**Agricultural spraying drone, 30 L**

**Who and why**
- Contract sprayers and large farms that fly their own machines all season and mend them in their own workshop.
- They treat crops where a tractor would crush rows or bog down.

**What it must do**
- Carry 30 L of spray, 30 kg, on four or more electric rotors.
- Full thrust at least 1.6 times the loaded weight.
- Stay up at least 5 minutes with a full tank, using 80 % of one battery.
- Spray at least 14 L/min in coarse drops and 4 L/min in fine ones, with drop size set in flight.
- Fly planned rows by itself, hold its height over the crop and see obstacles ahead.

**Limits**
- Empty mass with battery: 30 kg.
- Supply 48.1 V; 7.6 kW in loaded hover, to suit the field chargers.
- Ready to fly: no more than 2.7 m wide or long, for farm tracks.
- Packed for a pickup bed: within 1.4 m by 0.9 m.
- Battery: no more than 8 kg, changed by one person.
- Filling: takes a 50 mm hose nozzle.

**Use and care**
- Packing, battery changes and parting the wet equipment from the flying equipment need no tools.
- Arms, motors and blades can be replaced with hand tools.
- Lands level on a field track with a full tank, at twice the loaded weight.
- Lives in chemical mist and dust, and is hosed down daily.

**Making it**
- 5,000 a year.
- The maker builds light farm machinery. Its moulds have no unscrewing cores, and final assembly is by hand.

## Design

**What a full tank asks of the rotors**

Thirty kilos of liquid on a 30 kg machine makes 60 kg. My tally of the pieces comes nearer 32.8 kg empty. I size for 63.5 kg, or 623 N, which allows 0.7 kg for mud and caked spray.

Flight time decides the rotor size. For a given lift, hover power is inversely proportional to rotor diameter. A 1,092 mm propeller lifts 153 N with 7.4 N m at 2,120 rpm, so the 156 N that each of four must carry takes 7.5 N m at 2,140 rpm. That is 4 × 7.5 × 224 rad/s = 6.7 kW at the shafts, and about 7.8 kW from the battery. With 800 mm propellers the same lift takes about 10.6 kW, and 80 % of an 842 Wh pack lasts only 3.8 minutes. Six rotors inside the 2.7 m limit could be about 830 mm each. They sweep 3.2 m² against my 3.75 m², and add two arms to fold. I take four, so the machine can't hover after losing a motor, and that hazard stays open. The flight computer must be set to stop the other motors when one fails, and to refuse any row from which a fall could reach a road or a house, which leaves some edges unsprayed. The manual must have the operator keep people out of that reach. Neither is written yet, and the buyer has still to say whether these limits will do or six rotors are wanted.

The rotors stand 1,230 mm apart lengthwise, 1,200 mm across in front and 1,300 mm behind. The least gap between blade circles is about 95 mm, because the front rotors lean toward each other.

Each motor is a bought outrunner stator and magnet ring, rated at 8 N m and 16 N m peak. Full thrust is 285 N at 2,900 rpm and 13.8 N m, so there is no need for a reducer. Two 6002 bearings carry the shaft. One nut clamps washer, inner rings, spacer and bell solid against the shaft's collar, so lift doesn't hang on a press fit. Each motor leans 3° about its arm. In hover that gives 156 N × sin 3° × 0.88 m = 7 N m of yaw, and the rotor's drag adds 7.5 N m the same way.

A blade pulls about 3.7 kN at full speed. Its 10 mm root bears on a 12 mm steel sleeve at 3,700 / (12 × 10) = 31 MPa. Beside the sleeve it sees 58 MPa; its life there in damp nylon must be worked out and spin-tested. The blades are moulded in PA6-GF30 and swing on that sleeve, so they fold without being unbolted. The hub and its cap are forged 6061, because they hold that pull at every start.

**Arms that fold and don't rattle**

At full thrust a rear arm bends with 285 N × 642 mm = 183 N m where its tube leaves the socket. A 40 × 2 mm tube in 6061-T6 has a section modulus of 2,160 mm³, which gives 85 MPa. A 30 × 2 mm tube would see 158 MPa, above the roughly 95 MPa that the alloy bears for millions of cycles. In hover the larger tube sees 46 MPa. The socket's mouth raises these stresses, so that joint needs a fatigue test.

The fold lies 448 mm in from the rotor and carries 128 N m. A threaded collar over a butt joint would be simple, but it can be left half tight without showing it. I use a tongue that swings on an 8 mm pin into a half-round cradle. A hinged strap closes over it, and a set screw in the strap presses the tongue home with 800 N. The lever hooks past centre, and a detent pin enters only when the lever is shut. Rotor drag also pushes the arm into its cradle.

Fork, tongue, strap and lever are die-cast in A380, at 20,000 of each a year. Apart from drilling and tapping, only the tube seats, ears, lugs and pin holes of fork and tongue are machined. The tubes are sawn and drilled, then bonded in with a locating screw.

Front arms fold back and rear arms fold forward past them. Leads for the motors coil loosely inside the outer tube, because a fold draws up to 104 mm of lead.

**A dry half and a wet half**

One option is a tank dropped through the frame. At 300 mm deep, 30 L needs 0.1 m² of opening, some 320 mm square, and my frame is 236 mm across its waist. It would also put liquid among the electronics. So the frame is a closed box on top, and tank, pumps and landing loops hang below on a welded carrier.

The carrier meets the frame on four cones, and two bought toggle latches of 2 kN each draw it up. Carrier and liquid weigh under 40 kg. At full thrust that is 40 × 9.81 × 1.83 = 720 N, shared by both latches.

The frame could be flat plates and spacers, but those leave open sides to seal. One A380 casting, 70 mm deep with 3 mm walls, gives a sealed box with thick corner faces for the arms. A rear arm's 197 N m at its flange pulls about 1.8 kN on each of two M5 screws. The belly cover closes the box in tension, so it needs 22 screws.

The tank is rotationally moulded HDPE with a 3 mm wall, since its lobes pass either side of the battery and no core could leave them. It rests on saddles that also join the halves of each landing loop, and foam takes up its moulding tolerance. The loops are 25.4 × 2 mm 6061 tube, bent soft and then heat-treated.

Fixed nozzles tie drop size to flow. Spinning discs separate the two, so I hang one 60 mm disc under each rear arm. Throwing 8 L/min at 4,800 rpm takes 0.133 kg/s × 503 rad/s × 0.03² m² = 0.06 N m, the disc motor's rated torque. The same torque throws 2.4 L/min at 16,000 rpm. Each pump sweeps 2.8 cm³ a turn, or 10 L/min at 3,600 rpm, and should deliver about 8. A rubber impeller tolerates grit and primes itself.

Both screw caps are moulded in PP and their threads are turned afterwards, because the moulds can't unscrew. That is an extra operation on 10,000 caps a year.

**Power, leads and senses**

Thirteen 17.5 Ah pouch cells give 48.1 V and 842 Wh. With 20 Ah cells, and the longer can they need, the pack would weigh 0.7 kg more, on a machine that is already too heavy. Loaded hover draws about 160 A, or 9 C against the cells' 15 C. Cells alone weigh 4.7 kg, and the complete pack about 6.4 kg. It lifts straight out past one latch, and its plug parts as it rises.

Two 8 AWG leads feed a finned controller on each arm. Sealing grommets close the frame at every arm. The spray hose crosses the frame in its own conduit, so a leak there stays out of the electronics.

Radars, camera, radio, satellite antennas, cells, connectors, small motors, bearings and fasteners are bought. Two antennas on the front corners give position and heading. One radar looks ahead and one looks down.

**Assembly and mending**

The frame gets its boards, battery holder and nose first. Each outer arm is built on the bench with motor and controller, then pinned to its fork. Spray box, nose and belly are shut last, once the arm leads are plugged in. The carrier is welded, then takes tank, loops and pumps. The platform drops onto it, and five connectors and two hose couplings join the halves.

A motor comes off with four side screws, once the bumper is off and the phase and lamp leads are unplugged. A whole arm is harder: its supply connectors sit inside the frame, behind those 22 belly screws. An inner tube is replaced together with its bonded socket and fork. I accept both for a sealed box and a tight arm.

**Against the brief**

- Payload, 30 L and 30 kg: the tank should hold about 31 L; to be tested by filling.
- Thrust: 4 × 285 / 623 = 1.83 times the loaded weight by calculation; to be tested.
- Empty mass, 30 kg: missed, at about 32.8 kg by tally. Before release, about 2.8 kg must come out of castings, tubes, landing loops and tank, by thinner walls or lighter materials. Whether these can spare so much is still to be worked out, and their strength tested under load. The model still has all these parts at their heavier weight.
- Supply, 48.1 V: met, at 13 × 3.7 V.
- Hover power, 7.6 kW: narrowly missed, at 7.8 × (62.8 / 63.5)^1.5 = 7.7 kW with the extra mass. At 60 kg it would be 7.8 × (60 / 63.5)^1.5 = 7.2 kW, so the lighter build should cure it. That leaves only 5 % in hand, so the power must be measured in loaded hover.
- Flight time: 0.8 × 842 / 7,700 h = 5.2 minutes, with only about 5 % in hand. At 60 kg it would be 0.8 × 842 / 7,200 h = 5.6 minutes; to be tested. Neither sum counts the cells' sag at 9 C; if that leaves too little, the pack needs the 20 Ah cells.
- Spray rates: 16 L/min coarse and 4.8 L/min fine by calculation; flow and drop size to be tested.
- Guidance: equipped for it; to be tested.
- Open size: met, at 2.38 m wide and 2.33 m long against 2.7 m.
- Packed size: met, at about 1.2 m by 0.75 m against 1.4 m by 0.9 m.
- Battery: met, at about 6.4 kg of the 8 kg allowed, and changed by one person.
- Filling: met. The strainer is 56 mm wide inside at its narrowest, and the nozzle 50 mm.
- No tools for packing, battery and parting the halves: met, with levers, detent pins, plugs and quick couplings.
- Repair with hand tools: met, with the slow arm change above. Four M5 screws hold an arm, four M6 a motor, and an M8 bolt each blade.
- Landing at twice the loaded weight: 312 N on each loop half gives under 40 MPa where it leaves the carrier, and 6061-T6 yields at about 240 MPa. The arch under the tank and the carrier's softer welds are still to be worked out; drop test to come.
- Mist, dust and hosing: gaskets and grommets are in place; to be tested.
- 5,000 a year: the processes suit it; not costed.

design.py (build123d, millimetres) builds the pieces and their assembly, and ends with product, the parts list, where each made piece names the folder of its shop programs. Its other words: bodies: what moves as one, the first standing still; joins: how the copies of a body hold; joints: a tree, each at 0 in the pose drawn; stops: copies that meet at the end of a range; followers: pushed along until they touch; cables: drawn only; order: each copy with the way it comes from, and how far; show: about six seconds of the product at work; bends: pressed aside as the other moves; limbs: a latch, tab or flap that bends as part of its piece; carries: the load of its use; yearly: how many are made in a year; spec: the ratings, loads, sizes and flows of such a product; drives: what moves each axis; tools: tool points with their payload; balances: it walks, flies, swims or balances. Part 1 of 5:

FILE: design.py
"""30 L folding crop-spraying quadcopter: x forward, y to the left, z up, the skids on the floor."""

import math
from collections import namedtuple
from functools import cache

from build123d import *


DRAFT, CORE_DRAFT, SHUT_OFF = 1, 2.5, 3.5
WALL = 2.5
GASKET_T, GASKET_GAP = 2, 1.6  # flat gaskets, and the gap that their stops leave them
THIN_GASKET_T, THIN_GASKET_GAP = 0.5, 0.4  # reinforced gaskets between bolted flanges
LEAD_IN = 0.4
GROMMET_BITE, CONDUIT_BITE = 0.8, 0.35  # what a sealing grommet is squeezed on a side, and less where a conduit leaves it thin
CUT = Mode.SUBTRACT
BOTH = (1, -1)
PITCH = {2.5: 0.45, 3: 0.5, 4: 0.7, 5: 0.8, 6: 1, 8: 1.25, 10: 1.5}
CLEAR = {2.5: 2.9, 3: 3.4, 4: 4.5, 5: 5.5, 6: 6.6, 8: 9}
Bore = namedtuple("Bore", "at along d depth kind", defaults=["drill"])  # kind: drill, tap or ream
X, Y, Z = Vector(1, 0, 0), Vector(0, 1, 0), Vector(0, 0, 1)


def slope(angle):
    return math.tan(math.radians(angle))


def polar(r, angle, about=(0, 0)):
    return about[0] + r * math.cos(math.radians(angle)), about[1] + r * math.sin(math.radians(angle))


def circle_of(r, count, first=0):
    return [polar(r, first + 360 * k / count) for k in range(count)]


def rect(u0, u1, v0, v1, r=0):
    return [(u0, v0, r), (u1, v0, r), (u1, v1, r), (u0, v1, r)]


def round_side(r, first, last):
    """An arc about the origin, as rounded corners of an outline."""
    step = (last - first) / 4
    return [polar(r, first), *((*polar(r / math.cos(math.radians(step)), first + k * step), r - 0.2) for k in (1, 3)), polar(r, last)]


def corners(u, v, about=(0, 0)):
    return [(about[0] + a * u, about[1] + b * v) for a in BOTH for b in BOTH]


def spot(place, *at):
    return (place * Pos(*at)).position


def way(place, direction):
    return spot(place, *direction) - place.position


def mirrored(half):
    """An outline from its half, mirrored in the first axis."""
    return [*half, *((p[0], -p[1], *p[2:]) for p in reversed(half))]


# Arms: x runs outward along the tube, and is 0 under the motor
ROTOR_X, FRONT_TRACK, REAR_TRACK, ARM_Z = 615, 1200, 1300, 456
DIHEDRAL, CANT = 1, 3
TUBE_D, TUBE_WALL, BOND_GAP = 40, 2, 0.2  # drawn tube, within 0.15 on its diameter
SEAT_BORE = TUBE_D + 2 * BOND_GAP
FOLD_X, FRONT_ROOT, REAR_ROOT = -448, -650, -690

# Arm socket, from the frame's corner face
SOCKET_D, SOCKET_L, SOCKET_FLOOR, FLANGE_T = 57, 48, 4, 8
FLANGE = rect(-36, 36, -31, 31, 6)
SOCKET_SCREWS = corners(29, 23)
SOCKET_PEG_X, SOCKET_PEG_Y = 22, 28.6
SOCKET_RIBS, SOCKET_RIB_END = (-14, -7, 0, 7, 14), 16
SOCKET_DOWEL_Y, SOCKET_DOWEL_D, SOCKET_DOWEL_L, ARM_WAY_D = 27, 4, 12, 30
SOCKET_HOLES = [*(Bore((FLANGE_T + 1, y, z), -X, CLEAR[5], FLANGE_T + 3) for y, z in SOCKET_SCREWS), Bore((SOCKET_PEG_X, SOCKET_PEG_Y, 0), -Y, 5, 12, "tap"),
                Bore((0, -SOCKET_DOWEL_Y, 0), X, SOCKET_DOWEL_D + 0.02, SOCKET_DOWEL_L / 2 + 1, "ream")]
DOWEL_SLOT = rect(SOCKET_DOWEL_Y - 2.6, SOCKET_DOWEL_Y + 2.6, -2.15, 2.15, 2)  # for the second dowel

# Fold: x is 0 at the pin, which stands on the -y side
PIN_Y, PIN_D, PIN_GRIP, BUSH_D, BUSH_L, BUSH_FLANGE = -30, 8, 60, 10, 8, 1.5
FORK_BACK, FORK_FLOOR, FORK_MOUTH = -58, -20, -16
TONGUE_R, TONGUE_FLOOR, TONGUE_L, TONGUE_HALF = 23, 24, 80, 22.4
EAR_IN, EAR_OUT, EAR_TIP, LUG_IN, LUG_TIP, TONGUE_BORE = 24, 30.5, -42, 15.9, -41, rect(-16, 16, -16, 16, 10.5)
BAND_X, BAND_HALF, BAND_R, SLOT_HALF = 59, 13, 28, 7
LUG_Z, LUG_R, LATCH_PIN_D = 34, 5.6, 5
LEVER_R, LEVER_ANGLE = 35, 30
LEVER_PIVOT = polar(LEVER_R, 90 + LEVER_ANGLE)
FORK_PEG_X, TONGUE_PEG_X, PEG_Y = -42, 38, 25
FORK_HOLES = [Bore((0, PIN_Y, PIN_GRIP / 2 + 0.1), -Z, PIN_D, 2 * EAR_OUT + 2, "ream"), Bore((FORK_PEG_X, -PEG_Y, 0), Y, 5, 8, "tap"),
              *(Bore((BAND_X + BAND_HALF, 0, s * LUG_Z), -X, LATCH_PIN_D - 0.02, 2 * BAND_HALF + 3, "ream") for s in BOTH)]
TONGUE_HOLES = [Bore((0, PIN_Y, TONGUE_HALF), -Z, BUSH_D, 2 * TONGUE_HALF + 2, "ream"), Bore((TONGUE_PEG_X, -PEG_Y, 0), Y, 5, 8, "tap")]
STRAP_EYE = polar(LUG_Z, 270 - LEVER_ANGLE)
STRAP_BACK = 31  # a set screw here takes up all play, and is set to press the tongue home with 800 N
SAFETY_R, SAFETY_ANGLE, SAFETY_D, SAFETY_L = 37.5, 15.5, 3, 30  # a detent pin through strap and lever, which enters only when the lever is shut
STRAP_HOLES = [*(Bore((BAND_HALF + 1, *at), -X, LATCH_PIN_D + 0.2, 2 * BAND_HALF + 2) for at in (STRAP_EYE, (0, LEVER_R))),
               Bore((BAND_HALF + 1, *polar(SAFETY_R, 90 + SAFETY_ANGLE - LEVER_ANGLE)), -X, SAFETY_D + 0.1, 2 * BAND_HALF + 2),
               Bore((0, *polar(STRAP_BACK, 180 - LEVER_ANGLE)), Y.rotate(Axis.X, -LEVER_ANGLE), 6, 10, "tap")]
LEVER_HALF = SLOT_HALF - 0.45
SAFETY_AT = polar(SAFETY_R, 90 + SAFETY_ANGLE)
LEVER_HOLES = [Bore((SLOT_HALF, *at), -X, d + 0.2, 2 * SLOT_HALF + 1) for at, d in ((LEVER_PIVOT, LATCH_PIN_D), (SAFETY_AT, SAFETY_D))]

# Tubes, from their inner ends
OUTER_TUBE_L = -FOLD_X - TONGUE_FLOOR
FRONT_TUBE_L, REAR_TUBE_L = (FOLD_X + FORK_FLOOR - root - SOCKET_FLOOR for root in (FRONT_ROOT, REAR_ROOT))
CROSS_BOLT_X, LEAD_HOLE_X = -93, -183
OUTER_TUBE_HOLES = [Bore((TONGUE_PEG_X - TONGUE_FLOOR, -21, 0), Y, 5.2, 6), Bore((TONGUE_PEG_X - TONGUE_FLOOR, 21, 0), -Y, 5.2, 6),
                    Bore((OUTER_TUBE_L + CROSS_BOLT_X, -21, 0), Y, 5.2, 43), Bore((OUTER_TUBE_L + LEAD_HOLE_X, 0, 21), -Z, 22, 10)]
FRONT_TUBE_HOLES, REAR_TUBE_HOLES = ([Bore((SOCKET_PEG_X - SOCKET_FLOOR, 21, 0), -Y, 5.2, 6), Bore((length + FORK_PEG_X - FORK_FLOOR, -21, 0), Y, 5.2, 6)]
                                     for length in (FRONT_TUBE_L, REAR_TUBE_L))

# Motor seat, speed controller and bumper
SEAT_GAP, SEAT_HALF, SEAT_END, SEAT_TAIL = 0.25, 27, 44, -205
SEAT_COLLAR_R, SEAT_COLLAR_X = 24, -188
SEAT_BOX = [(-58, -23.5, 4), (23, -23.5, 4), (29, -41, 4), (SEAT_END, -41, 4), (SEAT_END, 47, 4), (-33, 47, 8), (-45, 28, 4), (-58, 28, 4)]
MOTOR_SCREWS = [(22, 35), (-22, 35)]
CLAMP_SCREWS, CLAMP_HALF = [(-182, -26.5), (-46, -27.5)], 6
CONTROLLER_SCREWS, TRAY_HALF = [(-152, 27), (-93, 27)], 27.5
BRACKET_SCREWS = [(-33, -14), (-3, -14)]
BUMPER_SCREWS = [(9, 8), (-9, 8)]
CROSS_BOLT_HALF = 25
SEAT_NOTCHES = [(rect(-30, 30, 42.4, 50), 21.2), (rect(-1, 21, -26, -19), 8), (rect(-46, -33, 32, 42), 4), (rect(40, 46, 30.5, 38.5), 4)]  # foot, hose, lamp lead
SEAT_HOLES = [*(Bore((x, SEAT_HALF, z), -Y, 4, 8.5, "tap") for x, z in BRACKET_SCREWS), Bore((SEAT_END, *BUMPER_SCREWS[0]), -X, 3, 9, "tap")]
CONTROLLER = rect(-199, -62, -25, 25, 5)
CONTROLLER_Z, CONTROLLER_TOP, CONTROLLER_WALL, FIN_TOP = 22.5, 43, 2.2, 50
CONTROLLER_ROOF = CONTROLLER_TOP - CONTROLLER_WALL
CONTROLLER_MID, CONTROLLER_BOARD, CONTROLLER_BOARD_HOLES = -130.5, (128, 37), [(-1, 0), *mirrored([(-56, 14), (59.5, 14)])]
BOARD_T, PAD_T = 1.6, 1
STAND_OFF, PEDESTAL, GAP_PAD, PAD_GAP = 3.5, rect(20, 46, -17.5, 17.5, 2), 1, 0.8  # the board stands on bosses; a pedestal cools its bridge
CONTROLLER_BACK = CONTROLLER_ROOF - STAND_OFF
PHASE_Y, PHASE_Z, LAMP_LEAD, LAMP_WAY_Z, LAMP_WAY_D = (-9, 0, 9), 32.5, (16.5, 31), 34.5, 9
CONTROLLER_HOLES = [*(Bore((x, s * 25, z), Y * -s, 3, 7, "tap") for x, z in CONTROLLER_SCREWS for s in BOTH),
                    *(Bore((CONTROLLER_MID + x, y, CONTROLLER_BACK), Z, 3, 5.5, "tap") for x, y in CONTROLLER_BOARD_HOLES),
                    *(Bore((-61, y, PHASE_Z), -X, 7.5, 4) for y in PHASE_Y), Bore((-61, *LAMP_LEAD), -X, 4, 5)]
BUMPER, BUMPER_FRONT, BUMPER_RAKE = rect(-28, 28, -43, 55, 11), 72, 3.5
LAMP, LAMP_X, LAMP_T = rect(-15, 15, -26, 42, 4), 62, 6

# Motor: z is measured from the tube's axis
MOTOR_D, MOTOR_Z, MOTOR_TOP = 118, 58, 100
FOOT, FOOT_Z = rect(-28.4, 28.4, -21, 21, 2), 27
BEARING_D, SHAFT_D, BEARING_W = 32, 15, 9  # 6002
LOWER_BEARING_Z, UPPER_BEARING_Z, POST_TOP = 62, 79, 91.5
CIRCLIP_Z, CIRCLIP_GROOVE_D, CIRCLIP_GROOVE_W = UPPER_BEARING_Z + BEARING_W, 33.7, 1.3  # DIN 472
STATOR_D, STATOR_BORE, STATOR_Z, STATOR_H, STATOR_TEETH = 108, 40, 69, 20, 24
RING_Z, RING_BORE, BELL_Z, BELL_SPIGOT_Z = 64, 114, 95, 91.5
# The shaft nut clamps washer, inner rings, inner spacer and bell against the collar with 10 kN: lift and rotor moment pass through this solid stack
BELL_HUB_Z, BELL_PRESS, INNER_RING_D, COLLAR_D, COLLAR_H, FACING = 93.5, 0.02, 20.4, 22, 3, 0.4
SHAFT_STEP, SHAFT_END, SHAFT_WASHER_T = 63, 44, 4
OUTER_SPACER, INNER_SPACER = (BEARING_D - 0.1, 28), (20, SHAFT_D + 0.1)
SPACER_L = UPPER_BEARING_Z - LOWER_BEARING_Z - BEARING_W  # paired 0.02 shorter inside, for preload
MOTOR_BASE_HOLES = [*(Bore((x, s * 21, z), Y * -s, 6, 13, "tap") for x, z in MOTOR_SCREWS for s in BOTH),
                    *(Bore((s * 29, 0, LAMP_WAY_Z), X * -s, LAMP_WAY_D, 6) for s in BOTH)]  # way of the lamp lead
HUB_SCREWS = circle_of(16, 4, 45)
BELL_HOLES = [Bore((x, y, MOTOR_TOP), -Z, 5, 9, "tap") for x, y in HUB_SCREWS]

# Propeller: z is measured from the top of the motor
HUB_D, HUB_FLOOR, EAR_Z, EAR_T, BLADE_BOLT_R = 48, 5, 12, 5, 42
# The bolt clamps cap and hub on a steel sleeve. At 2900 rpm a blade pulls 3.7 kN: 31 MPa on the sleeve, 58 MPa beside it
ROOT_T, ROOT_R, BLADE_WASHER_T = 10, 17, 1
BLADE_SLEEVE_D, BLADE_BOLT_L, BLADE_BOLT_PLAIN = 12, 33, 21
ROOT_WEB, ROOT_GROOVE, ROOT_GROOVE_R = 4.8, 2, 11.5  # grooves in both faces core the root out to a web and ribs
ROOT_FLUTES = mirrored([(11.2, 2.6), (8.4, 7.8), (2, 13)])  # where those along the neck begin
BLADE_Z = EAR_Z + EAR_T + BLADE_WASHER_T + ROOT_T / 2
CAP_Z = BLADE_Z + ROOT_T / 2 + BLADE_WASHER_T
HUB_EARS = mirrored([(-58, 13, 11), (0, 22, 40), (58, 13, 11)])
HUB_BORE, HUB_PARTING, FORGING_STOCK = 42, EAR_Z + EAR_T / 2, 1
HUB_HOLES = [*(Bore((s * BLADE_BOLT_R, 0, EAR_Z + EAR_T), -Z, 8.2, 7) for s in BOTH), *(Bore((x, y, 0), Z, CLEAR[5], HUB_FLOOR + 1) for x, y in HUB_SCREWS)]
HUB_CAP_HOLES = [Bore((s * BLADE_BOLT_R, 0, EAR_T), -Z, 8.2, 7) for s in BOTH]
# From the bolt: leading edge, trailing edge, land at the edges, thickness, camber, pitch angle; 1092 x 406
BLADE_ROWS = [(20, ROOT_R, -ROOT_R, ROOT_T, ROOT_T, 0, 0), (36, 18, -19, 6.4, 9, 0.2, 4), (60, 22, -29, 3, 6.6, 1.2, 14), (100, 30, -48, 1, 5.6, 3, 20),
              (160, 34, -56, 1, 5, 4, 17), (230, 32, -52, 1, 4.6, 3.8, 13.5), (310, 27, -44, 1, 4.2, 3.2, 10.5), (390, 21, -35, 1, 3.6, 2.4, 8.5),
              (450, 14, -29, 1, 3, 1.7, 7.5), (485, 6, -25, 1, 2.4, 1, 7), (504, -6, -22, 1, 1.6, 0.4, 7)]

# Centre frame: its corner faces lean by the dihedral, which is their draft
FRAME_Z, DECK_Z, FRAME_WALL, PAD_WALL = 413, 483, 3, 7
WAIST, BACK_X, CORNER_HALF = 118, -94, 39
CEILING = DECK_Z - FRAME_WALL
BELLY_Z, BELLY_GASKET_W = FRAME_Z - THIN_GASKET_GAP, 10
FRONT_CORNER = polar(FRONT_ROOT / math.cos(math.radians(DIHEDRAL)) + (ARM_Z - FRAME_Z) * slope(DIHEDRAL), 45, (ROTOR_X, FRONT_TRACK / 2))
REAR_CORNER = polar(REAR_ROOT / math.cos(math.radians(DIHEDRAL)) + (ARM_Z - FRAME_Z) * slope(DIHEDRAL), 135, (-ROTOR_X, REAR_TRACK / 2))
FRONT_IN, FRONT_OUT = polar(CORNER_HALF, -45, FRONT_CORNER), polar(CORNER_HALF, 135, FRONT_CORNER)
REAR_OUT, REAR_IN = polar(CORNER_HALF, 45, REAR_CORNER), polar(CORNER_HALF, 225, REAR_CORNER)
WAIST_FRONT, WAIST_REAR = (FRONT_OUT[0] - FRONT_OUT[1] + WAIST, WAIST), (REAR_OUT[0] + REAR_OUT[1] - WAIST, WAIST)
FRONT_X = FRONT_IN[0]
FRAME = mirrored([(*FRONT_IN, 6), (*FRONT_OUT, 3), (*WAIST_FRONT, 25), (*WAIST_REAR, 25), (*REAR_OUT, 3), (*REAR_IN, 3), (BACK_X, REAR_IN[1] + REAR_IN[0] - BACK_X, 2)])
# The belly cover closes the box and takes the arms' moments as tension, through two screws at each end of each corner face
PANEL_SCREW_X, PILLAR_T, PILLAR_SETBACK, PILLAR_PAIR = (42, -12), 8.6, 23, (-5.5, 5.5)
PILLARS = [*((polar(PILLAR_SETBACK, along, corner), inward, PILLAR_PAIR)  # foot on the wall, the way in, screws
             for corner, along, inward in ((FRONT_IN, 270, 180), (FRONT_OUT, 225, 315), (REAR_OUT, 315, 225), (REAR_IN, 315, 45))),
           *(((x, WAIST), 270, (0,)) for x in PANEL_SCREW_X), (polar(74, 315, REAR_IN), 45, (0,))]
BELLY_SCREWS = mirrored([polar(v, inward + 90, polar(PILLAR_T / 2, inward, foot)) for foot, inward, screws in PILLARS for v in screws])
LEVEL_WAY, LEVEL_WAY_D = (80, -60), 20
BELLY_HOLES = [Bore((x, y, BELLY_Z), -Z, d, 4) for places, d in ((BELLY_SCREWS, 5.2), ([LEVEL_WAY], LEVEL_WAY_D)) for x, y in places]
POWER_BOARD, POWER_BOARD_AT, POWER_BOARD_HOLES, POWER_BOARD_T = (150, 110), (30, 0, 456), corners(34, 49), 2.4
ANTENNAS = mirrored([(138, 126)])
HANDLE_X, HANDLE_Y, HANDLE_HALF, HANDLE_FOOT = 5, 87, 12, 62
HANDLE = [(-78, 0, 5.2), (-78, 51, 8), (-49, 75, 10), (49, 75, 10), (78, 51, 8), (78, 0, 5.2), (46, 0, 5.2), (46, 55, 11), (-46, 55, 11), (-46, 0, 5.2)]
PANEL = [(-88, 435, 6), (-50, 424, 40), (85, 424, 40), (118, 435, 6), (118, 471, 6), (-88, 471, 6)]
LATCH_X, LATCH_SCREW_Z = 15, (442, 456)
# Toggle latch, up from its lower screw and out from the panel: shut, the bail's trunnion lies 5 degrees past centre
TOGGLE_PIVOT, TOGGLE_TRUNNION, TOGGLE_LOCK = (-20, 11.6), (-7, 7.4), (12, 7.5)
TOGGLE_HALF, TOGGLE_KNUCKLE, TOGGLE_PLATE, TOGGLE_AXLE_D, TOGGLE_PIN_L, BAIL_HALF, BAIL_D = 14, 9, 2, 6, 12, 26, 3.8
HOSE_WAYS, HOSE_WAY_D = mirrored([(-85, 120)]), 32
CONDUIT_D, CONDUIT_BORE, CONDUIT_RUN, CONDUIT_DROP, CONDUIT_BEND = 14, 12, 54, 38, 32  # takes the hose through the sealed frame
RADIO, RADIO_H, RADIO_SCREWS = rect(94, 146, -34, 34, 5), 20, mirrored([(122, 41)])
SOCKET_X, SOCKET_SCREW_Y, SOCKET_LEAD_Y = -82, 32, 14

Arm = namedtuple("Arm", "name place flank root spin heading")  # flank: the side of the fold pin; heading: of the blades, from the arm
# Each rotor turns so that its drag adds to the yaw moment of its canted thrust, 14.3 N m together in hover, and presses the arm into its cradle
ARMS = [Arm(name, Pos(x, y, ARM_Z) * Rot(0, 0, turn) * Rot(0, -DIHEDRAL, 0) * Rot(flank * CANT, 0, 0), flank, root, flank, heading)
        for name, x, y, turn, flank, root, heading in (("front right", ROTOR_X, -FRONT_TRACK / 2, -45, -1, FRONT_ROOT, 35),
                                                       ("front left", ROTOR_X, FRONT_TRACK / 2, 45, 1, FRONT_ROOT, -55),
                                                       ("rear right", -ROTOR_X, -REAR_TRACK / 2, -135, 1, REAR_ROOT, 60),
                                                       ("rear left", -ROTOR_X, REAR_TRACK / 2, 135, -1, REAR_ROOT, -5))]


def on_wall(foot, facing, z, base=FRAME_Z, lean=DRAFT):
    """A place on a drafted wall, z pointing out of it and y up it; foot is a point of the wall at the height base."""
    return Pos(*foot, base) * Rot(0, 0, facing + 90) * Rot(90 - lean, 0, 0) * Pos(0, (z - base) / math.cos(math.radians(lean)), 0)


def bore_at(place, d, depth, kind="drill"):
    return Bore(tuple(place.position), way(place, -Z), d, depth, kind)


def panel_screws(s):
    feet = [(polar(46, 45, WAIST_FRONT), 135), *(((x, WAIST), 90) for x in PANEL_SCREW_X), (polar(74, 135, WAIST_REAR), 45)]
    return [on_wall((x, s * y), s * facing, z) for (x, y), facing in feet for z in (440, 464)]


def latch_screws(s):
    return [on_wall((LATCH_X, s * WAIST), s * 90, z) for z in LATCH_SCREW_Z]


HOLDER_SCREWS = [on_wall((BACK_X, y), 180, z) for y, z in corners(63, 9, (0, 431))]
NOSE_SCREWS = [on_wall((FRONT_X, y), 0, z) for y, z in corners(24, 20, (0, 448))]
DRIVER_WAY_D = 8  # holes through which a straight driver reaches those screws
FLUTES = [on_wall((x, s * y), s * facing, 426) for (x, y), facing in ((polar(11, 315, REAR_OUT), 45), (polar(9, 225, FRONT_OUT), 135)) for s in BOTH]
FLUTE, FLUTE_DEPTH = [(-2.6, 0, 2.3), (2.6, 0, 2.3), (3.9, 60), (-3.9, 60)], 1.2  # beside each arm socket
NOSE_WAY = on_wall((FRONT_X, 0), 0, 450)
PANEL_HOLES = [bore_at(place * Pos(0, 0, 3), CLEAR[4], 4) for place in panel_screws(1) + latch_screws(1)]

# Spray box on the deck
SPRAY_BOX, SPRAY_BOX_Z, SPRAY_LID_TOP = rect(-68, 64, -56, 56, 14), 508, 537
SPRAY_BOX_SCREWS, SPRAY_WAY = corners(53, 45, (-2, 0)), (-51.3, 0)
SPRAY_BOARD, SPRAY_BOARD_AT, SPRAY_BOARD_HOLES = (96, 76), (9, 0, 493.5), corners(43, 33)
SPRAY_RIM, SPRAY_GASKET_BORE = SPRAY_BOX_Z - GASKET_GAP, rect(-65, 61, -53, 53, 11)
POWER_BOARD_WAYS, POWER_BOARD_WAY_D = [(x - POWER_BOARD_AT[0], y) for x, y in SPRAY_BOX_SCREWS if x > 0], 9  # two lid screws pass the power board
SPRAY_LID_HOLES = [Bore((x, y, SPRAY_BOX_Z), Z, 4, 10, "tap") for x, y in SPRAY_BOX_SCREWS]

# Nose
NOSE_END, NOSE_HALF, NOSE_Z = 312, 62, 395
NOSE = rect(FRONT_X - (DECK_Z - FRAME_Z) * slope(DRAFT), NOSE_END, -NOSE_HALF, NOSE_HALF, 8)
COVER_SIDE = [(74, 440), (86, 528), (165, 522), (262, 502), (NOSE_END - 0.5, 490), (NOSE_END + 2, 440)]
COVER_FRONT, COVER_R = [(NOSE_HALF + 2, 440), (NOSE_HALF - 1, 503), (36, 536)], 8
COVER_CHEEK, COVER_STEP = [(96, 480), (98, 502, 2), (170, 485), (172, 480)], 1
COVER_GATE_LAND = rect(79.6, 81.5, -5, 5)
COVER_DECK_SCREWS, COVER_NOSE_SCREWS = mirrored([(160, 24)]), mirrored([(291, 40)])
COMPUTER_AT, COMPUTER, COMPUTER_H = (238, 0, 407.5), rect(-40, 40, -36, 36, 6), 22
COMPUTER_SCREWS, FLIGHT_BOARD, FLIGHT_BOARD_HOLES, FLIGHT_BOARD_Z = corners(35, 31), (58, 62), corners(24, 26), 7
COMPUTER_HOLES = [*(Bore((x, y, z), along, 3, 7, "tap") for x, y in COMPUTER_SCREWS for z, along in ((0, Z), (COMPUTER_H, -Z))),
                  *(Bore((x, y, FLIGHT_BOARD_Z), -Z, 3, 9, "tap") for x, y in FLIGHT_BOARD_HOLES)]
DAMPERS = [(COMPUTER_AT[0] + x, y) for x, y in COMPUTER_SCREWS]
LID_SLOT, LID_SLOT_X, LID_LEAD_Y = rect(-5, 5, -21, 21, 2), 23, 14
COMPUTER_GASKET_BORE = mirrored([(-37, 24, 1), (-28, 33, 1), (28, 33, 1), (37, 24, 1)])
LINK_ANTENNA, LINK_ANTENNA_AT = rect(-35, 35, -7, 7, 1), (245, 470)
CAMERA_SCREWS, CAMERA_WAY, RADAR_WAY_Z = mirrored([(299, 11)]), (289, 0), 455
BRACKET_T, STRUT_T, CHEEK_T, BAR_T, WELL_D = 2.5, 3.5, 8, 11, 8.6
RADAR_STRUT = [(231, 386), (221, 397, 3), (221, 429, 3), (240, 429, 2), (240, 443, 3), (254, 443, 3), (285, 401, 3), (297, 401, 1.5), (297, 407), (307, 407), (304, 396, 4), (312, 386)]
RADAR_CHEEK = [(254, 458, 3), (293, 405, 3), (312, 405, 6), (340, 413, 4), (343, 470, 4), (254, 470, 3)]
RADAR_BAR = [(222, 371, 3), (316, 371, 3), (321, 376, 3), (321, 388, 3), (222, 388, 3)]
RADAR_WINDOW = [(237, 415, 2), (256, 415, 4), (276, 394, 2), (250, 394, 4)]
RADAR_FINS = [rect(256 + 7.3 * k, 272 + 7.3 * k, 436 - 10 * k, 438.6 - 10 * k, 0.8) for k in range(3)]
BRACKET_NOSE_SCREWS, FRONT_RADAR_SCREWS, TERRAIN_RADAR_SCREWS = [(230, 410), (249, 435), (301, 457)], [(328, 457), (328, 422)], [(250, 379.5), (274, 379.5)]
FRONT_RADAR = [(NOSE_END + 1, 406, 2), (326, 406, 6), (342, 412, 3), (345, 478, 3), (NOSE_END + 1, 478, 2)]
RADOME, RADOME_X = rect(-57, 57, 416, 474, 10), 355
TERRAIN_RADAR, TERRAIN_RADAR_Z, TERRAIN_YOKE = rect(278, 320, -26, 26, 5), (372, 343), rect(243, 281, 373, 386, 2)
TERRAIN_HORN, TERRAIN_HORN_Z, TERRAIN_FINS = rect(283, 305, -33, 33, 10), 337, range(-22, 23, 11)


def on_nose(x, z, s):
    return on_wall((x, s * NOSE_HALF), s * 90, z, DECK_Z, -DRAFT)


NOSE_HOLES = [*(bore_at(place * Pos(0, 0, -1) * Rot(180, 0, 0), d, 5) for place, d in [*((p, CLEAR[5]) for p in NOSE_SCREWS), (NOSE_WAY, 22)]),
              *(bore_at(on_nose(x, z, s), CLEAR[4], 4) for x, z in BRACKET_NOSE_SCREWS for s in BOTH), Bore((NOSE_END + 1, 0, RADAR_WAY_Z), -X, 12, 6),
              *(bore_at(place * Pos(0, 0, NOSE_END - FRONT_X + 2), DRIVER_WAY_D, 7) for place in NOSE_SCREWS)]
FRAME_HOLES = [*(Bore(tuple(spot(arm.place, arm.root, y, z)), way(arm.place, -X), 5, 10, "tap") for arm in ARMS for y, z in SOCKET_SCREWS),
               *(Bore(tuple(spot(arm.place, arm.root, 0, 0)), way(arm.place, -X), ARM_WAY_D, 9) for arm in ARMS),
               *(Bore(tuple(spot(arm.place, arm.root, s * SOCKET_DOWEL_Y, 0)), way(arm.place, -X), SOCKET_DOWEL_D - 0.02, 8, "ream") for arm in ARMS for s in BOTH),
               *(bore_at(place, 4, 13, "tap") for s in BOTH for place in panel_screws(s)), *(bore_at(place, 4, 9, "tap") for s in BOTH for place in latch_screws(s)),
               *(bore_at(place, 5, 9, "tap") for place in HOLDER_SCREWS + NOSE_SCREWS), bore_at(NOSE_WAY, 22, 5),
               *(Bore((x, y, FRAME_Z), Z, 5, 12, "tap") for x, y in BELLY_SCREWS),
               *(Bore((POWER_BOARD_AT[0] + x, y, POWER_BOARD_AT[2]), Z, 3, 8, "tap") for x, y in POWER_BOARD_HOLES),
               *(Bore((x, y, DECK_Z), -Z, d, 5) for places, d in ((corners(HANDLE_FOOT, HANDLE_Y, (HANDLE_X, 0)), CLEAR[4]), (SPRAY_BOX_SCREWS, CLEAR[4]), ([SPRAY_WAY], 22),
                                                                  (ANTENNAS, 8.5), ([(SOCKET_X, k * SOCKET_LEAD_Y) for k in (-1, 0, 1)], 12)) for x, y in places),
               *(Bore((x, y, DECK_Z), -Z, 4, 10, "tap") for x, y in COVER_DECK_SCREWS + RADIO_SCREWS + mirrored([(SOCKET_X, SOCKET_SCREW_Y)]))]

# Battery, from the middle of its underside, and its holder
BATTERY_AT, CASE_HALF_L, CASE_HALF_W, CASE_H, HEAD_TOP = (-178, 0, 255), 78, 70, 232, 256
CASE = rect(-CASE_HALF_L, CASE_HALF_L, 0, CASE_H, 7)
HEAD = mirrored([(-70, 65, 8), (74, 65, 8), (88, 46, 4), (106, 46, 5)])
HEAD_SCREWS, GRIP_X = corners(58, 48), 58
CASE_HOLES = [Bore((x, y, CASE_H), -Z, 2.3, 14) for x, y in HEAD_SCREWS if y > 0]
LEAD_NOTCH = rect(47, 70, CASE_H - 5, CASE_H + 2)
VENT_COLUMNS, VENT_TOP, VENT_PITCH = [(-53, 4.5, 5), (-46, 4.5, 5), (-34, 4, 5), (-19, 7, 7), (56, 4.5, 5), (63, 4.5, 5)], 120, 13.3  # x, width, rows
GRID_X, GRID_Z, GRID_GROOVE = range(-44, 8, 5), range(22, 131, 6), 0.9
HEAD_RIBS, HEAD_RECESS = (-31, -17, 17, 31), rect(-9, 9, 244, 248.5, 1)
CORNER_PAD, CORNER_PAD_AT = [(0, 0, 3), (24, 0, 3), (24, 16, 3), (14, 30, 3), (0, 30, 3)], (-70, 8)
# The cells stand on a tray in a potted can; 17.5 mm of foam between and beside them takes 7 % of swelling
CELLS, CELL, CELL_PITCH, CELL_Z, TAB_H, TRAY_Z, POTTING_H = 13, (9.5, 127, 153), 10.5, 14, 5, 12, 10
SLEEVE, SLEEVE_WALL, SLEEVE_Z = (145, 135, 174), 2, 5.5
CELL_X, CELL_TOP = [(k - CELLS // 2) * CELL_PITCH for k in range(CELLS)], CELL_Z + CELL[2]
SLEEVE_BORE = rect(*(s * (size / 2 - SLEEVE_WALL) for size in SLEEVE[:2] for s in (-1, 1)), 5 - SLEEVE_WALL)
BUTTON_AT, BUTTON_D, BUTTON_L, DATA_PINS = (76, 32), 12, 11, corners(2, 1.5)
HOLDER_TOP, HOLDER_WALL, HOLDER_HALF, HOLDER_BACK = 448, 3.5, 80, -266
HOLDER_FRONT = BACK_X + (HOLDER_TOP - FRAME_Z) * slope(DRAFT)
HOLDER = mirrored([(HOLDER_BACK, HOLDER_HALF, 7), (HOLDER_FRONT - 8, HOLDER_HALF), (HOLDER_FRONT, HOLDER_HALF - 8)])
HOLDER_HEM = [(-280, 384), (-262, 384), (-248, 392), (-150, 360), (-80, 360), (-80, 300), (-280, 300)]
CATCH_Z, BATTERY_LATCH_Z, LATCH_BOLTS, LATCH_WEB = 221, 421, (0, -8), 2
BATTERY_LATCH = on_wall((BATTERY_AT[0], -HOLDER_HALF), -90, BATTERY_LATCH_Z, HOLDER_TOP, -DRAFT)  # one hand opens it, the other lifts the pack
HOLDER_HOLES = [*(bore_at(place * Pos(0, 0, -1) * Rot(180, 0, 0), CLEAR[5], 6) for place in HOLDER_SCREWS),
                *(bore_at(place * Pos(0, 0, BACK_X - HOLDER_BACK + 2), DRIVER_WAY_D, 8) for place in HOLDER_SCREWS),
                *(bore_at(BATTERY_LATCH * Pos(0, y, 0), CLEAR[3], 5) for y in LATCH_BOLTS)]
BATTERY_LATCH_HOLES = [Bore((0, y, 0), -Z, CLEAR[3], 3) for y in LATCH_BOLTS]

# Carrier and landing legs
CARRIER_X, CARRIER_Z, BEAM_Y, BEAM_HALF, BEAM, BEAM_WALL, BEAM_R = 30, 362, 152, 147, 30, 2, 3
CROSS_TUBE_X, CROSS_HALF = (-50, 80), BEAM_Y - BEAM / 2
POST_Y, POST_TOP_D, POST_WALL, POST_DRAFT = 103, 36, 3, 7
POSTS = [(x, s * POST_Y) for x in CROSS_TUBE_X for s in BOTH]
POST_H = BELLY_Z - WALL - CARRIER_Z - BEAM / 2
LEG_BOLTS, KEEPER_BOLTS = (104, 128), (-11, 11)
BEAM_HOLES = [*(Bore((s * x, -BEAM / 2, 0), Y, CLEAR[5], BEAM + 1) for x in LEG_BOLTS for s in BOTH), *(Bore((LATCH_X - CARRIER_X + x, -BEAM / 2, 0), Y, 8.1, BEAM + 1) for x in KEEPER_BOLTS)]
CROSS_TUBE_HOLES = [*(Bore((s * POST_Y, 0, BEAM / 2), -Z, 3.8, 4) for s in BOTH), Bore((0, 0, -BEAM / 2), Z, 4, 4)]
KEEPER_W, KEEPER_T, KEEPER_R, KEEPER_FOOT, KEEPER_H, KEEPER_LIP, KEEPER_ANGLE = 40, 3, 3, 11, 31, 7, 100
BAIL_LEAN = 16  # from upright
LEG_D, LEG_WALL, SKID_Y = 25.4, 2, 215
LEG_BEND = 56  # the tightest that soft 6061 bears
LEG_LEAN = math.degrees(math.atan2(SKID_Y - BEAM_Y, CARRIER_Z - LEG_D / 2))
LEG_H, ARCH_H = math.hypot(SKID_Y - BEAM_Y, CARRIER_Z - LEG_D / 2), 142
LEG = [(0.5, ARCH_H), (74, ARCH_H), (129, 0), (307, 0), (182, LEG_H), (96, LEG_H)]  # corners of the centre line, in the leg's plane
PUMP_BOLT_H = 84
PUMP_BOLT_U = LEG[2][0] + (LEG[1][0] - LEG[2][0]) * PUMP_BOLT_H / ARCH_H
LEVEL = Y.rotate(Axis.X, LEG_LEAN)
LEG_HOLES = [Bore(tuple(Vector(x, 0, LEG_H) - LEVEL * 14), LEVEL, CLEAR[5], 29) for x in LEG_BOLTS]
PUMP_BOLT_HOLES = [Bore((PUMP_BOLT_U, -14, PUMP_BOLT_H), Y, 8.1, 29)]
LOOP = Pos(CARRIER_X, -SKID_Y, LEG_D / 2) * Rot(-LEG_LEAN, 0, 0)

# Saddle, about the middle of the arch: two half shells couple the legs, and their bridge carries the tank
SADDLE_HALF, SADDLE_H, SADDLE_R, SADDLE_GAP, BRIDGE_HALF, SADDLE_BOSS = 35.5, 20.5, LEG_D / 2 + 2, 0.25, 3.5, 7.5
SADDLE_SCREWS, KEEL_SCREWS = ([(s * x, z) for s in BOTH] for x, z in ((31, 16), (30, -15.8)))
BRIDGE = [(-SADDLE_HALF, -15), (-24, -19.2, 20), (0, -20, 200), (24, -19.2, 20), (SADDLE_HALF, -15), (SADDLE_HALF, SADDLE_H, 1), (-SADDLE_HALF, SADDLE_H, 1)]
BRIDGE_WINDOWS = [rect(s * 1.5, s * end, *heights, 1) for s in BOTH for end, heights in ((26, (15, 18.8)), (21, (-15, -17.7)))]
SADDLE_RIBS = (-24, -12, 0, 12, 24)
OUTER_SADDLE_HOLES, INNER_SADDLE_HOLES = ([*(Bore((x, SADDLE_BOSS, z), -Y, CLEAR[3], 8) for x, z in plain), *(Bore((x, SADDLE_GAP, z), Y, 3, 8, "tap") for x, z in tapped)]
                                          for plain, tapped in ((SADDLE_SCREWS, KEEL_SCREWS), (KEEL_SCREWS, SADDLE_SCREWS)))

# Tank: a funnel between two lobes that sweep back on each side of the battery
TANK_PAD, TANK_PAD_T, TANK_GAP = rect(-50, 50, -7.5, 7.5, 2), 7, 5  # foam takes up the moulding's 1 %, and presses it onto its saddles
TANK_TOP, TANK_HALF, TANK_WALL, TANK_MID = CARRIER_Z - BEAM / 2 - TANK_GAP, 268, 3, (CARRIER_X, 240)
TANK_ROOF, LEDGE = TANK_TOP - TANK_MID[1], spot(LOOP, 0, 0, ARCH_H + SADDLE_H)
LEDGE_IN, LEDGE_OUT = ((y, TANK_MID[1] - LEDGE.Z - (y + LEDGE.Y) * slope(LEG_LEAN)) for y in (160, TANK_HALF))  # it rests on the saddles
# Round the side view: the way a wall faces, how far its blend into the next runs along both, and its profile as (y, distance from the middle, radius)
TANK_WALLS = [(0, 20, [(0, 196), (150, 196, 500), (TANK_HALF, 178, 30)]),
              (40, 14, [(0, 184), (150, 184, 500), (TANK_HALF, 164, 30)]),
              (90, 12, [(0, TANK_ROOF), (224, TANK_ROOF, 30), (TANK_HALF, 54, 36)]),
              (126, 50, [(0, 130), (80, 130, 200), (215, 150, 90), (TANK_HALF, 124, 44)]),
              (170, 36, [(0, 124), (94, 124, 60), (205, 171, 60), (TANK_HALF, 171, 40)]),
              (215, 30, [(0, 189), (40, 189, 200), (155, 164, 120), (214, 172, 50), (TANK_HALF, 128, 56)]),
              (270, 24, [(0, 205), (26, 205, 40), (110, 134, 300), (*LEDGE_IN, 55), (*LEDGE_OUT, 72)]),
              (304, 26, [(0, 141), (150, 141, 600), (TANK_HALF, 132, 60)])]
TANK_ROWS = 20
TANK_PLINTH = rect(CROSS_TUBE_X[0] + BEAM / 2 + TANK_GAP, CROSS_TUBE_X[1] - BEAM / 2 - TANK_GAP, -118, 118, 16)
FILLER = Pos(11, -232, 386) * Rot(22, 0, 0)  # the cap's top
NECK_D, NECK_TOP, NECK_BORE, CAP_D, CAP_H, CAP_T = 85, -4.6, 70, 98, 17, 3
NECK_PITCH, THREAD_TIP, RIDGE_D, THREAD_PLAY, CAP_THREAD_END = 4, 0.8, 89, 0.6, -8  # 60 degree flanks
CAP_BORE, GROOVE_D = NECK_D + 2 * THREAD_PLAY, RIDGE_D + 2 * THREAD_PLAY
CAP_GASKET, VENT_R = (CAP_BORE + 0.3, 75, 2), 6
SUMP = Pos(-116, 0, 64) * Rot(0, -90, 0)  # the sump cap's top
SUMP_D, SUMP_PITCH, SUMP_BORE, BARB_Y, BARB_D, BARB_L = 40, 2, 28, 10, 12, 18  # M40 x 2
SUMP_SEAT, SUMP_WELD, SUMP_CAP_H, SUMP_RELIEF, OUTLET_D, OUTLET_Z = -7.1, -17, 16, -6, 37.4, -5.5
OUTLET_PARTING = (OUTLET_Z - CAP_T) / 2
LEVEL_SENSOR_AT = (5, 0, TANK_TOP + 33)
TANK_HOLES = [bore_at(place, d, 12) for place, d in ((FILLER, NECK_BORE), (SUMP * Pos(0, 0, SUMP_WELD + 7), SUMP_BORE), (Pos(*LEVEL_SENSOR_AT), 20))]

# Pump: z points out of its cover, whose outer face is z = 0
PUMP_U, PUMP_H = 148, 101
PUMP_COVER = [(-52, 18, 4), (-25, 29, 6), (-9, 41, 5), (74, 9, 5), (59, -32, 3), (30, -26, 6), (11, -35, 6), (-10, -35, 1), (-10, -53, 4), (-37, -53, 4), (-37, -35, 1), (-52, -35, 4)]
PUMP_COVER_LINES = [(-48, 8, -30.5), *((-33, -14, y) for y in (-39, -43, -47))]  # from, to, height
PUMP_COVER_T, PUMP_SKIRT, WEAR_T = 2.7, -30, 0.8
WEAR_FACE = -PUMP_COVER_T - WEAR_T
PUMP_SCREWS = mirrored([(-12, 24), (22, 14)])
# 2.8 cm3 a turn: 10 L/min swept at 3600 rpm, about 8 delivered at 1.5 bar. Between the ports the cam dwells for one pitch of the vanes.
CHAMBER_D, CHAMBER_H, CAM_R, LAND_HALF, PUMP_WALL = 36, 19, 16.85, 9.2, 3.5
CAM_TIP = (-CAM_R / math.cos(math.radians(30)), 0)  # where its two ramps would meet
CHAMBER_TOP = WEAR_FACE - GASKET_GAP
CHAMBER_FLOOR, PORT_Z, PUMP_BACK = CHAMBER_TOP - CHAMBER_H, CHAMBER_TOP - CHAMBER_H / 2, -33
PORT_Y, PORT_D, PORT_BORE, PORT_END, ELBOW_X = 11, 12, 8.2, -52, -68  # 12 mm push-fit
PORT_IN, COLLET, COLLET_BITE = 22, (3, 5), 0.35  # depth in the fitting; its collet, from the mouth
PORT_SEAL = PORT_END + PORT_IN - COLLET[1] - 1  # from here to its end the stub has no parting line
PUMP_SHAFT_D, PUMP_SHAFT_FLAT, SEAL_D, SEAL_W, VANES, VANE_BEAD = 6, 2.4, 16, 5, 6, 3
IMPELLER_D, IMPELLER_HUB = CHAMBER_D + 0.9, 16  # moulded oversize
INSERT_D, INSERT_Z = 11, (0.8, CHAMBER_H + GASKET_GAP - 0.8)  # it ends short of both faces of the impeller
INSERT_BORE, INSERT_FLAT = PUMP_SHAFT_D + 0.1, PUMP_SHAFT_FLAT + 0.05
PUMP_BOLT = (PUMP_U - PUMP_BOLT_U, PUMP_BOLT_H - PUMP_H)
PUMP_CRADLE, PUMP_CRADLE_H, PUMP_SLEEVE_L = rect(-10, 10, -6, 20, 1.5), 3.2, 25  # the bolt squeezes the leg into the cradle until the sleeve stops it
PUMP_LEG_LEAN = math.degrees(math.atan2(LEG[2][0] - LEG[1][0], ARCH_H))
PUMP_COVER_HOLES = [Bore((*PUMP_BOLT, 0), -Z, 6, 12, "tap")]
# The gasket's bore follows chamber and cam; tabs at the screw bosses locate it
PUMP_GASKET, PUMP_GASKET_BORE = mirrored([(26, 8, 1), *round_side(21.5, 22, 80), (-2, 27, 1), (-7.3, 27, 1), *round_side(21.5, 110, 170)]), [(*CAM_TIP, CAM_R), *mirrored(round_side(CHAMBER_D / 2 + 0.1, 128, 4))]
PORT_NOTCH = [(-56, -24), (-46, -24), (-46, 11.5), (-31.5, 17.5), (-35.5, 28), (-56, 28)]
PUMP_FLANGE = mirrored([(-22, 13, 8), (-15, 29.5, 4), (10, 22, 10), (27, 17.5, 4)])

# Atomizer: z is 0 on the stalk's pivot
STALK_AT, STALK_LEAN, HEAD_D, HEAD_HALF = (-18, 0, -62), 9, 40, 15
STALK = [(14.5, -12), (17.5, -30), (19.5, -68), (18, -69), (19, -112), (22, -148), (23, -168)]
STALK_ROOM = [(19.4, -168), (19.1, -148), (16.3, -112), (15.4, -68), (14.5, -32), (12.5, -21)]
DUCT = [(14, 27.5, 5.5), (STALK[-1][1], 34.5, 7.2)]  # the hose's way at its mouth and at the foot: z, outboard end, half width
DUCT_TOP, DUCT_BACK, DUCT_HOSE, DUCT_LEAD = 8, 15.2, (22.3, 0), (17, 3.9)
STOP_R, STOP_D, STALK_SWING = 11.5, 6, 90
KNUCKLE = [(-20, 34, 3), (20, 34, 3), (24.5, -4, 40), (15, -36, 16), (-15, -36, 16), (-24.5, -4, 40)]
DRUM_D, DRUM_OUT, DRUM_BORE, DOME_H = 45, 41, 34, 5
KNUCKLE_OUT, KNUCKLE_T, KNUCKLE_BAR, STOP_PEGS = 33, 4, -35, [polar(STOP_R, 90 + s * (STALK_SWING / 2 - STALK_LEAN)) for s in BOTH]
KNUCKLE_HOLES = [Bore((x, HEAD_HALF, z), Y, STOP_D + 0.1, 15) for x, z in STOP_PEGS]
CUP_D, CUP_TOP, CUP_FLOOR, CUP_RIM, FEED_Z, FEED_END = 38, -152, -183, -195, -189, 22
FEED_D, FEED_BORE, FEED_IN, FEED_OUT_X, VALVE_X, DELIVERY_D, DELIVERY_BARB = 8, 5, 6, 10, 28.5, 10, 7.4  # M8 port, braided 10 x 7 hose
CUP_SCREW_Z, DISC_MOTOR_SCREWS = -161, mirrored([(0, 9.5)])
STALK_HOLES = [Bore((0, s * 24, CUP_SCREW_Z), Y * -s, CLEAR[3], 6) for s in BOTH]
CUP_HOLES = [*(Bore((0, s * 19, CUP_SCREW_Z), Y * -s, 3, 6, "tap") for s in BOTH), Bore((FEED_END, 0, FEED_Z), -X, FEED_D, FEED_IN + 2, "tap"),
             Bore((FEED_OUT_X, 0, CUP_RIM), Z, FEED_BORE, 7), *(Bore((x, y, CUP_FLOOR - WALL), Z, CLEAR[3], 3) for x, y in DISC_MOTOR_SCREWS)]
DISC_D, DISC_Z, DISC_RIBS, DISC_SHAFT_D, DISC_SHAFT_FLAT = 60, -203, 24, 5, 2

# Standard parts: head diameter and height, key size; across flats, heights of hexagon and whole
CAP_HEAD = {3: (5.5, 3, 2.5), 4: (7, 4, 3), 5: (8.5, 5, 4), 6: (10, 6, 5), 8: (13, 8, 6)}
BUTTON_HEAD = {3: (5.7, 1.65, 2), 4: (7.6, 2.2, 2.5), 5: (9.5, 2.75, 3), 6: (10.5, 3.3, 4), 8: (14, 4.4, 5)}
PAN_HEAD = {2.9: (5.5, 2.4, 2), 3.5: (6.6, 2.9, 2.5), 4.2: (8, 3.5, 3), 4.8: (9.1, 4, 3)}
LOCKNUT = {3: (5.5, 2.4, 4), 4: (7, 3.2, 5), 5: (8, 4.7, 6.2), 6: (10, 5.2, 7), 8: (13, 6.8, 9.2), 10: (16, 8.4, 11.4)}
HOSE_D, HOSE_BEND, ELBOW_D, ELBOW_NECK = 17, 51, 21, 12

# Where leads land on the boards
BATTERY_PADS = mirrored([(-62, 14)])
ARM_PADS = [[(end * x, s * 43) for x in (65, 48)] for end in BOTH for s in BOTH]
ARM_PLUGS = [(end * 38, s * 26) for end in BOTH for s in BOTH]
POWER_D, SIGNAL_D, THIN_D, FEED_LEAD_D, LAMP_D = 5.5, 3, 2.5, 4, 1.6  # leads over their insulation; the first is 8 AWG
SUPPLY_LANES, SIGNAL_LANE, HOSE_LANE, DISC_LANE, PHASE_RISE_X = [(-6, 4.5), (6, 4.5)], (0, 10.5), (0, -6), (10.5, -3), -45
ARM_BORES = (*((lane, POWER_D) for lane in SUPPLY_LANES), (SIGNAL_LANE, SIGNAL_D))

BELLY_BORES = (((7, 0), CONDUIT_D), ((-10, 0), FEED_LEAD_D), ((-4, 0), THIN_D))
NOSE_BORES, LID_BORES = ((((0, 0), FEED_LEAD_D), *((at, THIN_D) for at in pair)) for pair in ([(6, 0), (-6, 0)], mirrored([(0, LID_LEAD_Y)])))
CONTROLLER_BORES = (*(((2, y), POWER_D) for y, _ in SUPPLY_LANES), ((-5, 0), SIGNAL_D))
CONNECTOR_SETBACK, GUIDE_L, GUIDE_BORE, COIL_X, COIL_R, COIL_TURNS = 46, 8, 27, (-414, -200), 14.5, 4
LAMP_CONNECTOR_X, DISC_CONNECTOR_Z, PUMP_CONNECTOR, FLOW_CONNECTOR, LEVEL_CONNECTOR = 36, -125, (-152, 150, 165), (-152, 168, 172), (36, LEVEL_WAY[1], 394)
SPRAY_FEED, FLIGHT_FEED, BATTERY_DATA = (-36, 0), (64, 0), (-48, 0)
SPRAY_FEED_D = 5  # two 16 AWG leads and the CAN pair in a sleeve
SUPPLY_PADS, SIGNAL_PLUG, PHASE_PAD_X, LAMP_PADS = mirrored([(LEAD_HOLE_X - CONTROLLER_MID + 2, 6)]), (-59.5, 0), 52, [(51, -16), (53.5, -16)]
SPRAY_INLET, SPRAY_OUTLETS, SENSOR_PLUGS = (-42, 0), [(x, s * 33) for x in (-19, 19) for s in BOTH], [(42, 14), (42, -14), (42, 0)]
FLIGHT_INLET, RADAR_PLUGS, ANTENNA_PLUGS = (-LID_SLOT_X, 0), [(LID_SLOT_X, k * LID_LEAD_Y) for k in (-1, 0, 1)], mirrored([(-LID_SLOT_X, LID_LEAD_Y)])

# Travel of the joints
FRONT_FOLD, REAR_FOLD, STRAP_SWING, LEVER_SWING, BLADE_SWING, BLADE_STOWED, LATCH_FLEX = 135, 147.5, 120.5, 89, 100, 85, 6
TOGGLE_PIN_PULL, TOGGLE_SWING, BAIL_SWING, PLATFORM_LIFT = 7.5, 90, 95, 40
STOWED = {"rear": (147, -24), "front": (120, 22)}  # for transport: the fold, and the turn of the rotor that lays its blades past the other arm


# ---------------------------------------------------------------- features
def plane(along, at):
    """The sketch plane square to an axis: (y, z) for x, (x, z) for y, (x, y) for z."""
    return {"x": Plane.YZ.offset(at), "y": Plane.XZ.offset(-at), "z": Plane.XY.offset(at)}[along]


def outline(points, grow=0):
    """A sketch through (u, v) or (u, v, corner radius), offset outward by grow."""
    spots = [Vector(p[0], p[1]) for p in points]
    hand = math.copysign(1, sum(a.cross(b).Z for a, b in zip(spots, spots[1:] + spots[:1])))
    bends = []
    for k, spot in enumerate(spots):
        come, go = (spot - spots[k - 1]).normalized(), (spots[(k + 1) % len(spots)] - spot).normalized()
        turn = hand * math.atan2(come.cross(go).Z, come.dot(go))
        out = (come + go).normalized().cross(Z) * hand
        spot += out * (grow / math.cos(turn / 2))
        if len(points[k]) > 2 and points[k][2]:
            r = max(points[k][2] + grow * math.copysign(1, turn), 0.2)
            leg, rise = r * abs(math.tan(turn / 2)), math.copysign(r / math.cos(turn / 2) - r, turn)
            bends.append([spot - come * leg, spot - out * rise, spot + go * leg])
        else:
            bends.append([spot])
    edges = []
    for bend, following in zip(bends, bends[1:] + bends[:1]):
        if len(bend) > 1:
            edges.append(Edge.make_three_point_arc(*bend))
        edges.append(Edge.make_line(bend[-1], following[0]))
    return Face(Wire(edges))


def drafted(sketch, start, end, draft, along, edge):
    """Extrudes sketch(grow) from start to end, or to both of two ends, with draft and a rounded far edge."""
    levels = [end[0], start, end[1]] if isinstance(end, tuple) else [start, end]
    if draft:
        solid = Solid.make_loft([(plane(along, w) * sketch(-abs(w - start) * slope(draft))).outer_wire() for w in levels], ruled=True)
    else:
        solid = Solid.extrude(plane(along, levels[0]) * sketch(0), {"x": X, "y": Y, "z": Z}[along] * (levels[-1] - levels[0]))
    if edge:
        ends = end if isinstance(end, tuple) else (end,)
        solid = solid.fillet(edge, [e for e in solid.edges() if any(abs(tuple(e.center())["xyz".index(along)] - w) < 1e-4 for w in ends)])
    return solid


def prism(points, start, end, draft=DRAFT, along="z", grow=0, edge=0):
    return drafted(lambda more: outline(points, grow + more), start, end, draft, along, edge)


def cone(at, d, start, end, draft=DRAFT, along="z", edge=0):
    return drafted(lambda more: Pos(*at) * Face(Wire.make_circle(d / 2 + more)), start, end, draft, along, edge)


def pad(points, *sizes, mode=Mode.ADD, **options):
    """Feature: a drafted extrusion of an outline."""
    add(prism(points, *sizes, **options), mode=mode)


def pocket(points, *sizes, **options):
    pad(points, *sizes, mode=CUT, **options)


def bosses(places, *sizes, mode=Mode.ADD, **options):
    """Feature: a drafted round boss at each place."""
    add([cone(at, *sizes, **options) for at in places], mode=mode)


def cored(places, *sizes, **options):
    bosses(places, *sizes, mode=CUT, **options)


def turned(profile, along="z", mode=Mode.ADD):
    """Feature: a profile of (radius, length) revolved about an axis."""
    if along == "z":
        revolve(Plane.XZ * outline(profile), Axis.Z, mode=mode)
    else:
        revolve(outline([(p[1], p[0], *p[2:]) for p in profile]), Axis.X, mode=mode)


def around(solid, count, mode=Mode.ADD):
    """Feature: a circular pattern about z."""
    add([solid.rotate(Axis.Z, 360 * k / count) for k in range(count)], mode=mode)


def tap_drill(hole):
    """Diameter and depth of the drill that comes before the tap."""
    return round(hole.d - PITCH[hole.d], 2), hole.depth + 2 * PITCH[hole.d]


def drill(holes):
    """Feature: drilled, reamed and tapped holes, with the drill's point."""
    tools = []
    for hole in holes:
        d, depth = tap_drill(hole) if hole.kind == "tap" else (hole.d, hole.depth)
        thread = [(hole.d / 2, hole.depth), (d / 2, hole.depth)] if hole.kind == "tap" else []
        mouth = [(d / 2 + LEAD_IN, 0), (d / 2, LEAD_IN)] if hole.kind == "ream" else [(hole.d / 2, 0)]
        side = [(0, 0), *mouth, *thread, (d / 2, depth), (0, depth + 0.3 * d)]
        tools.append(Plane(hole.at, z_dir=hole.along) * Solid.revolve(Plane.XZ * outline(side), 360, Axis.Z))
    add(tools, mode=CUT)


def drilled(blank, holes):
    with BuildPart() as piece:
        add(blank)
        drill(holes)
    return piece.part


# ---------------------------------------------------------------- arms
def arm_tube(length, holes):
    with BuildPart() as tube:
        with BuildSketch(Plane.YZ):
            Circle(TUBE_D / 2)
            Circle(TUBE_D / 2 - TUBE_WALL, mode=CUT)
        extrude(amount=length)
        drill(holes)
    return tube.part


def make_front_inner_tube():
    return arm_tube(FRONT_TUBE_L, FRONT_TUBE_HOLES)


def make_rear_inner_tube():
    return arm_tube(REAR_TUBE_L, REAR_TUBE_HOLES)


def make_outer_tube():
    return arm_tube(OUTER_TUBE_L, OUTER_TUBE_HOLES)


def tube_seat(mouth, floor):
    """Feature: the bored seat of an arm tube, with its lead-in."""
    r, inward = SEAT_BORE / 2, math.copysign(1, floor - mouth)
    turned([(0, mouth - inward), (r + 1.5, mouth - inward), (r, mouth + 0.5 * inward), (r, floor), (0, floor)], "x", CUT)


def arm_socket_casting():
    r = SOCKET_D / 2
    with BuildPart() as socket:
        pad(FLANGE, 0, FLANGE_T, 2, "x", edge=1)
        turned([(0, 1), (r + 1, 1), (r + 1, FLANGE_T), (r - 0.1, FLANGE_T + 1.5, 3), (r - 0.5, 32, 1), (r - 2.5, 34), (r - 3, SOCKET_L, 2), (0, SOCKET_L)], "x")
        pad(rect(22, SOCKET_PEG_Y + 0.2, -6, 6, 1), FLANGE_T - 1, 30, along="x")
        for s in BOTH:
            for z in SOCKET_RIBS:
                pad(rect(s * 23, s * 34.5, z - 1.5, z + 1.5, 1), FLANGE_T - 1, SOCKET_RIB_END, 3, "x")
        cored([(0, 0)], SEAT_BORE - 0.7, SOCKET_L, SOCKET_FLOOR + 0.5, 1.1, "x")
        cored([(0, 0)], 34, 0, SOCKET_FLOOR + 1, 4, "x")
        cored(circle_of(24.2, 12, 15), 4.4, 0, 12, CORE_DRAFT, "x")  # the webs between them tie the barrel to the flange
        pocket(DOWEL_SLOT, 0, SOCKET_DOWEL_L / 2 + 0.5, 1.1, "x")
    return socket.part


def make_arm_socket():
    with BuildPart() as socket:
        add(arm_socket_casting())
        tube_seat(SOCKET_L, SOCKET_FLOOR)
        drill(SOCKET_HOLES)
    return socket.part


def cradle_room(more=0):
    """The half-round bed of the tongue, and the open side through which it swings in."""
    with BuildPart() as room:
        bosses([(0, 0)], 2 * (TONGUE_R + 0.1 + more), FORK_MOUTH - 5, 130, 0, "x")
        pad(rect(-60, 0, -40, 40), FORK_MOUTH - 5, 130, 0, "x")
        split(bisect_by=Plane((FORK_MOUTH - more, 0, 0), z_dir=(1, -slope(2), 0)))
    return room.part


def hinge_fork_casting():
    band_0, band_1 = BAND_X - BAND_HALF, BAND_X + BAND_HALF
    with BuildPart() as ears:
        pad([(-23, 0), (-22, EAR_TIP, 4), (9, EAR_TIP, 10), (20, -14, 20), (42, 0)], -EAR_OUT, EAR_OUT, 0)
        pad(rect(-30, 50, -EAR_OUT, EAR_OUT), 0, -45, along="y", mode=Mode.INTERSECT)
        pocket(rect(-18, 60, 0.25 - EAR_IN, EAR_IN - 0.25), -43, 1, 0.8, "y")
    with BuildPart() as fork:
        turned([(0, FORK_BACK), (23.5, FORK_BACK), (23.5, -36), (26.5, -24), (26.5, band_0), (BAND_R, band_0 + 0.2), (BAND_R, band_1 - 0.2), (22, band_1), (0, band_1)], "x")
        add(cradle_room(), mode=CUT)
        add(ears.part)
        for x in (BAND_X - 10, BAND_X + 10):
            for s in BOTH:
                lug = cone((0, s * LUG_Z), 2 * LUG_R, x - 4, x + 4, 0, "x") + prism([(0, s * 25), (12, s * 24), (4.7, s * (LUG_Z + 2.8)), (0, s * LUG_Z)], x - 4, x + 4, 0, "x")
                add(lug & prism(rect(x - 3, x + 3, -50, 50), 0, (-12, 12), 2, "y"))
        bosses([(FORK_PEG_X, 0)], 13, -20, -PEG_Y, 5, "y")
        cored([(0, 0)], SEAT_BORE - 0.7, FORK_BACK, FORK_FLOOR - 0.5, 1.6, "x")
        cored([(0, 0)], 34, FORK_FLOOR - 1, FORK_MOUTH + 2, 4, "x")
    return fork.part
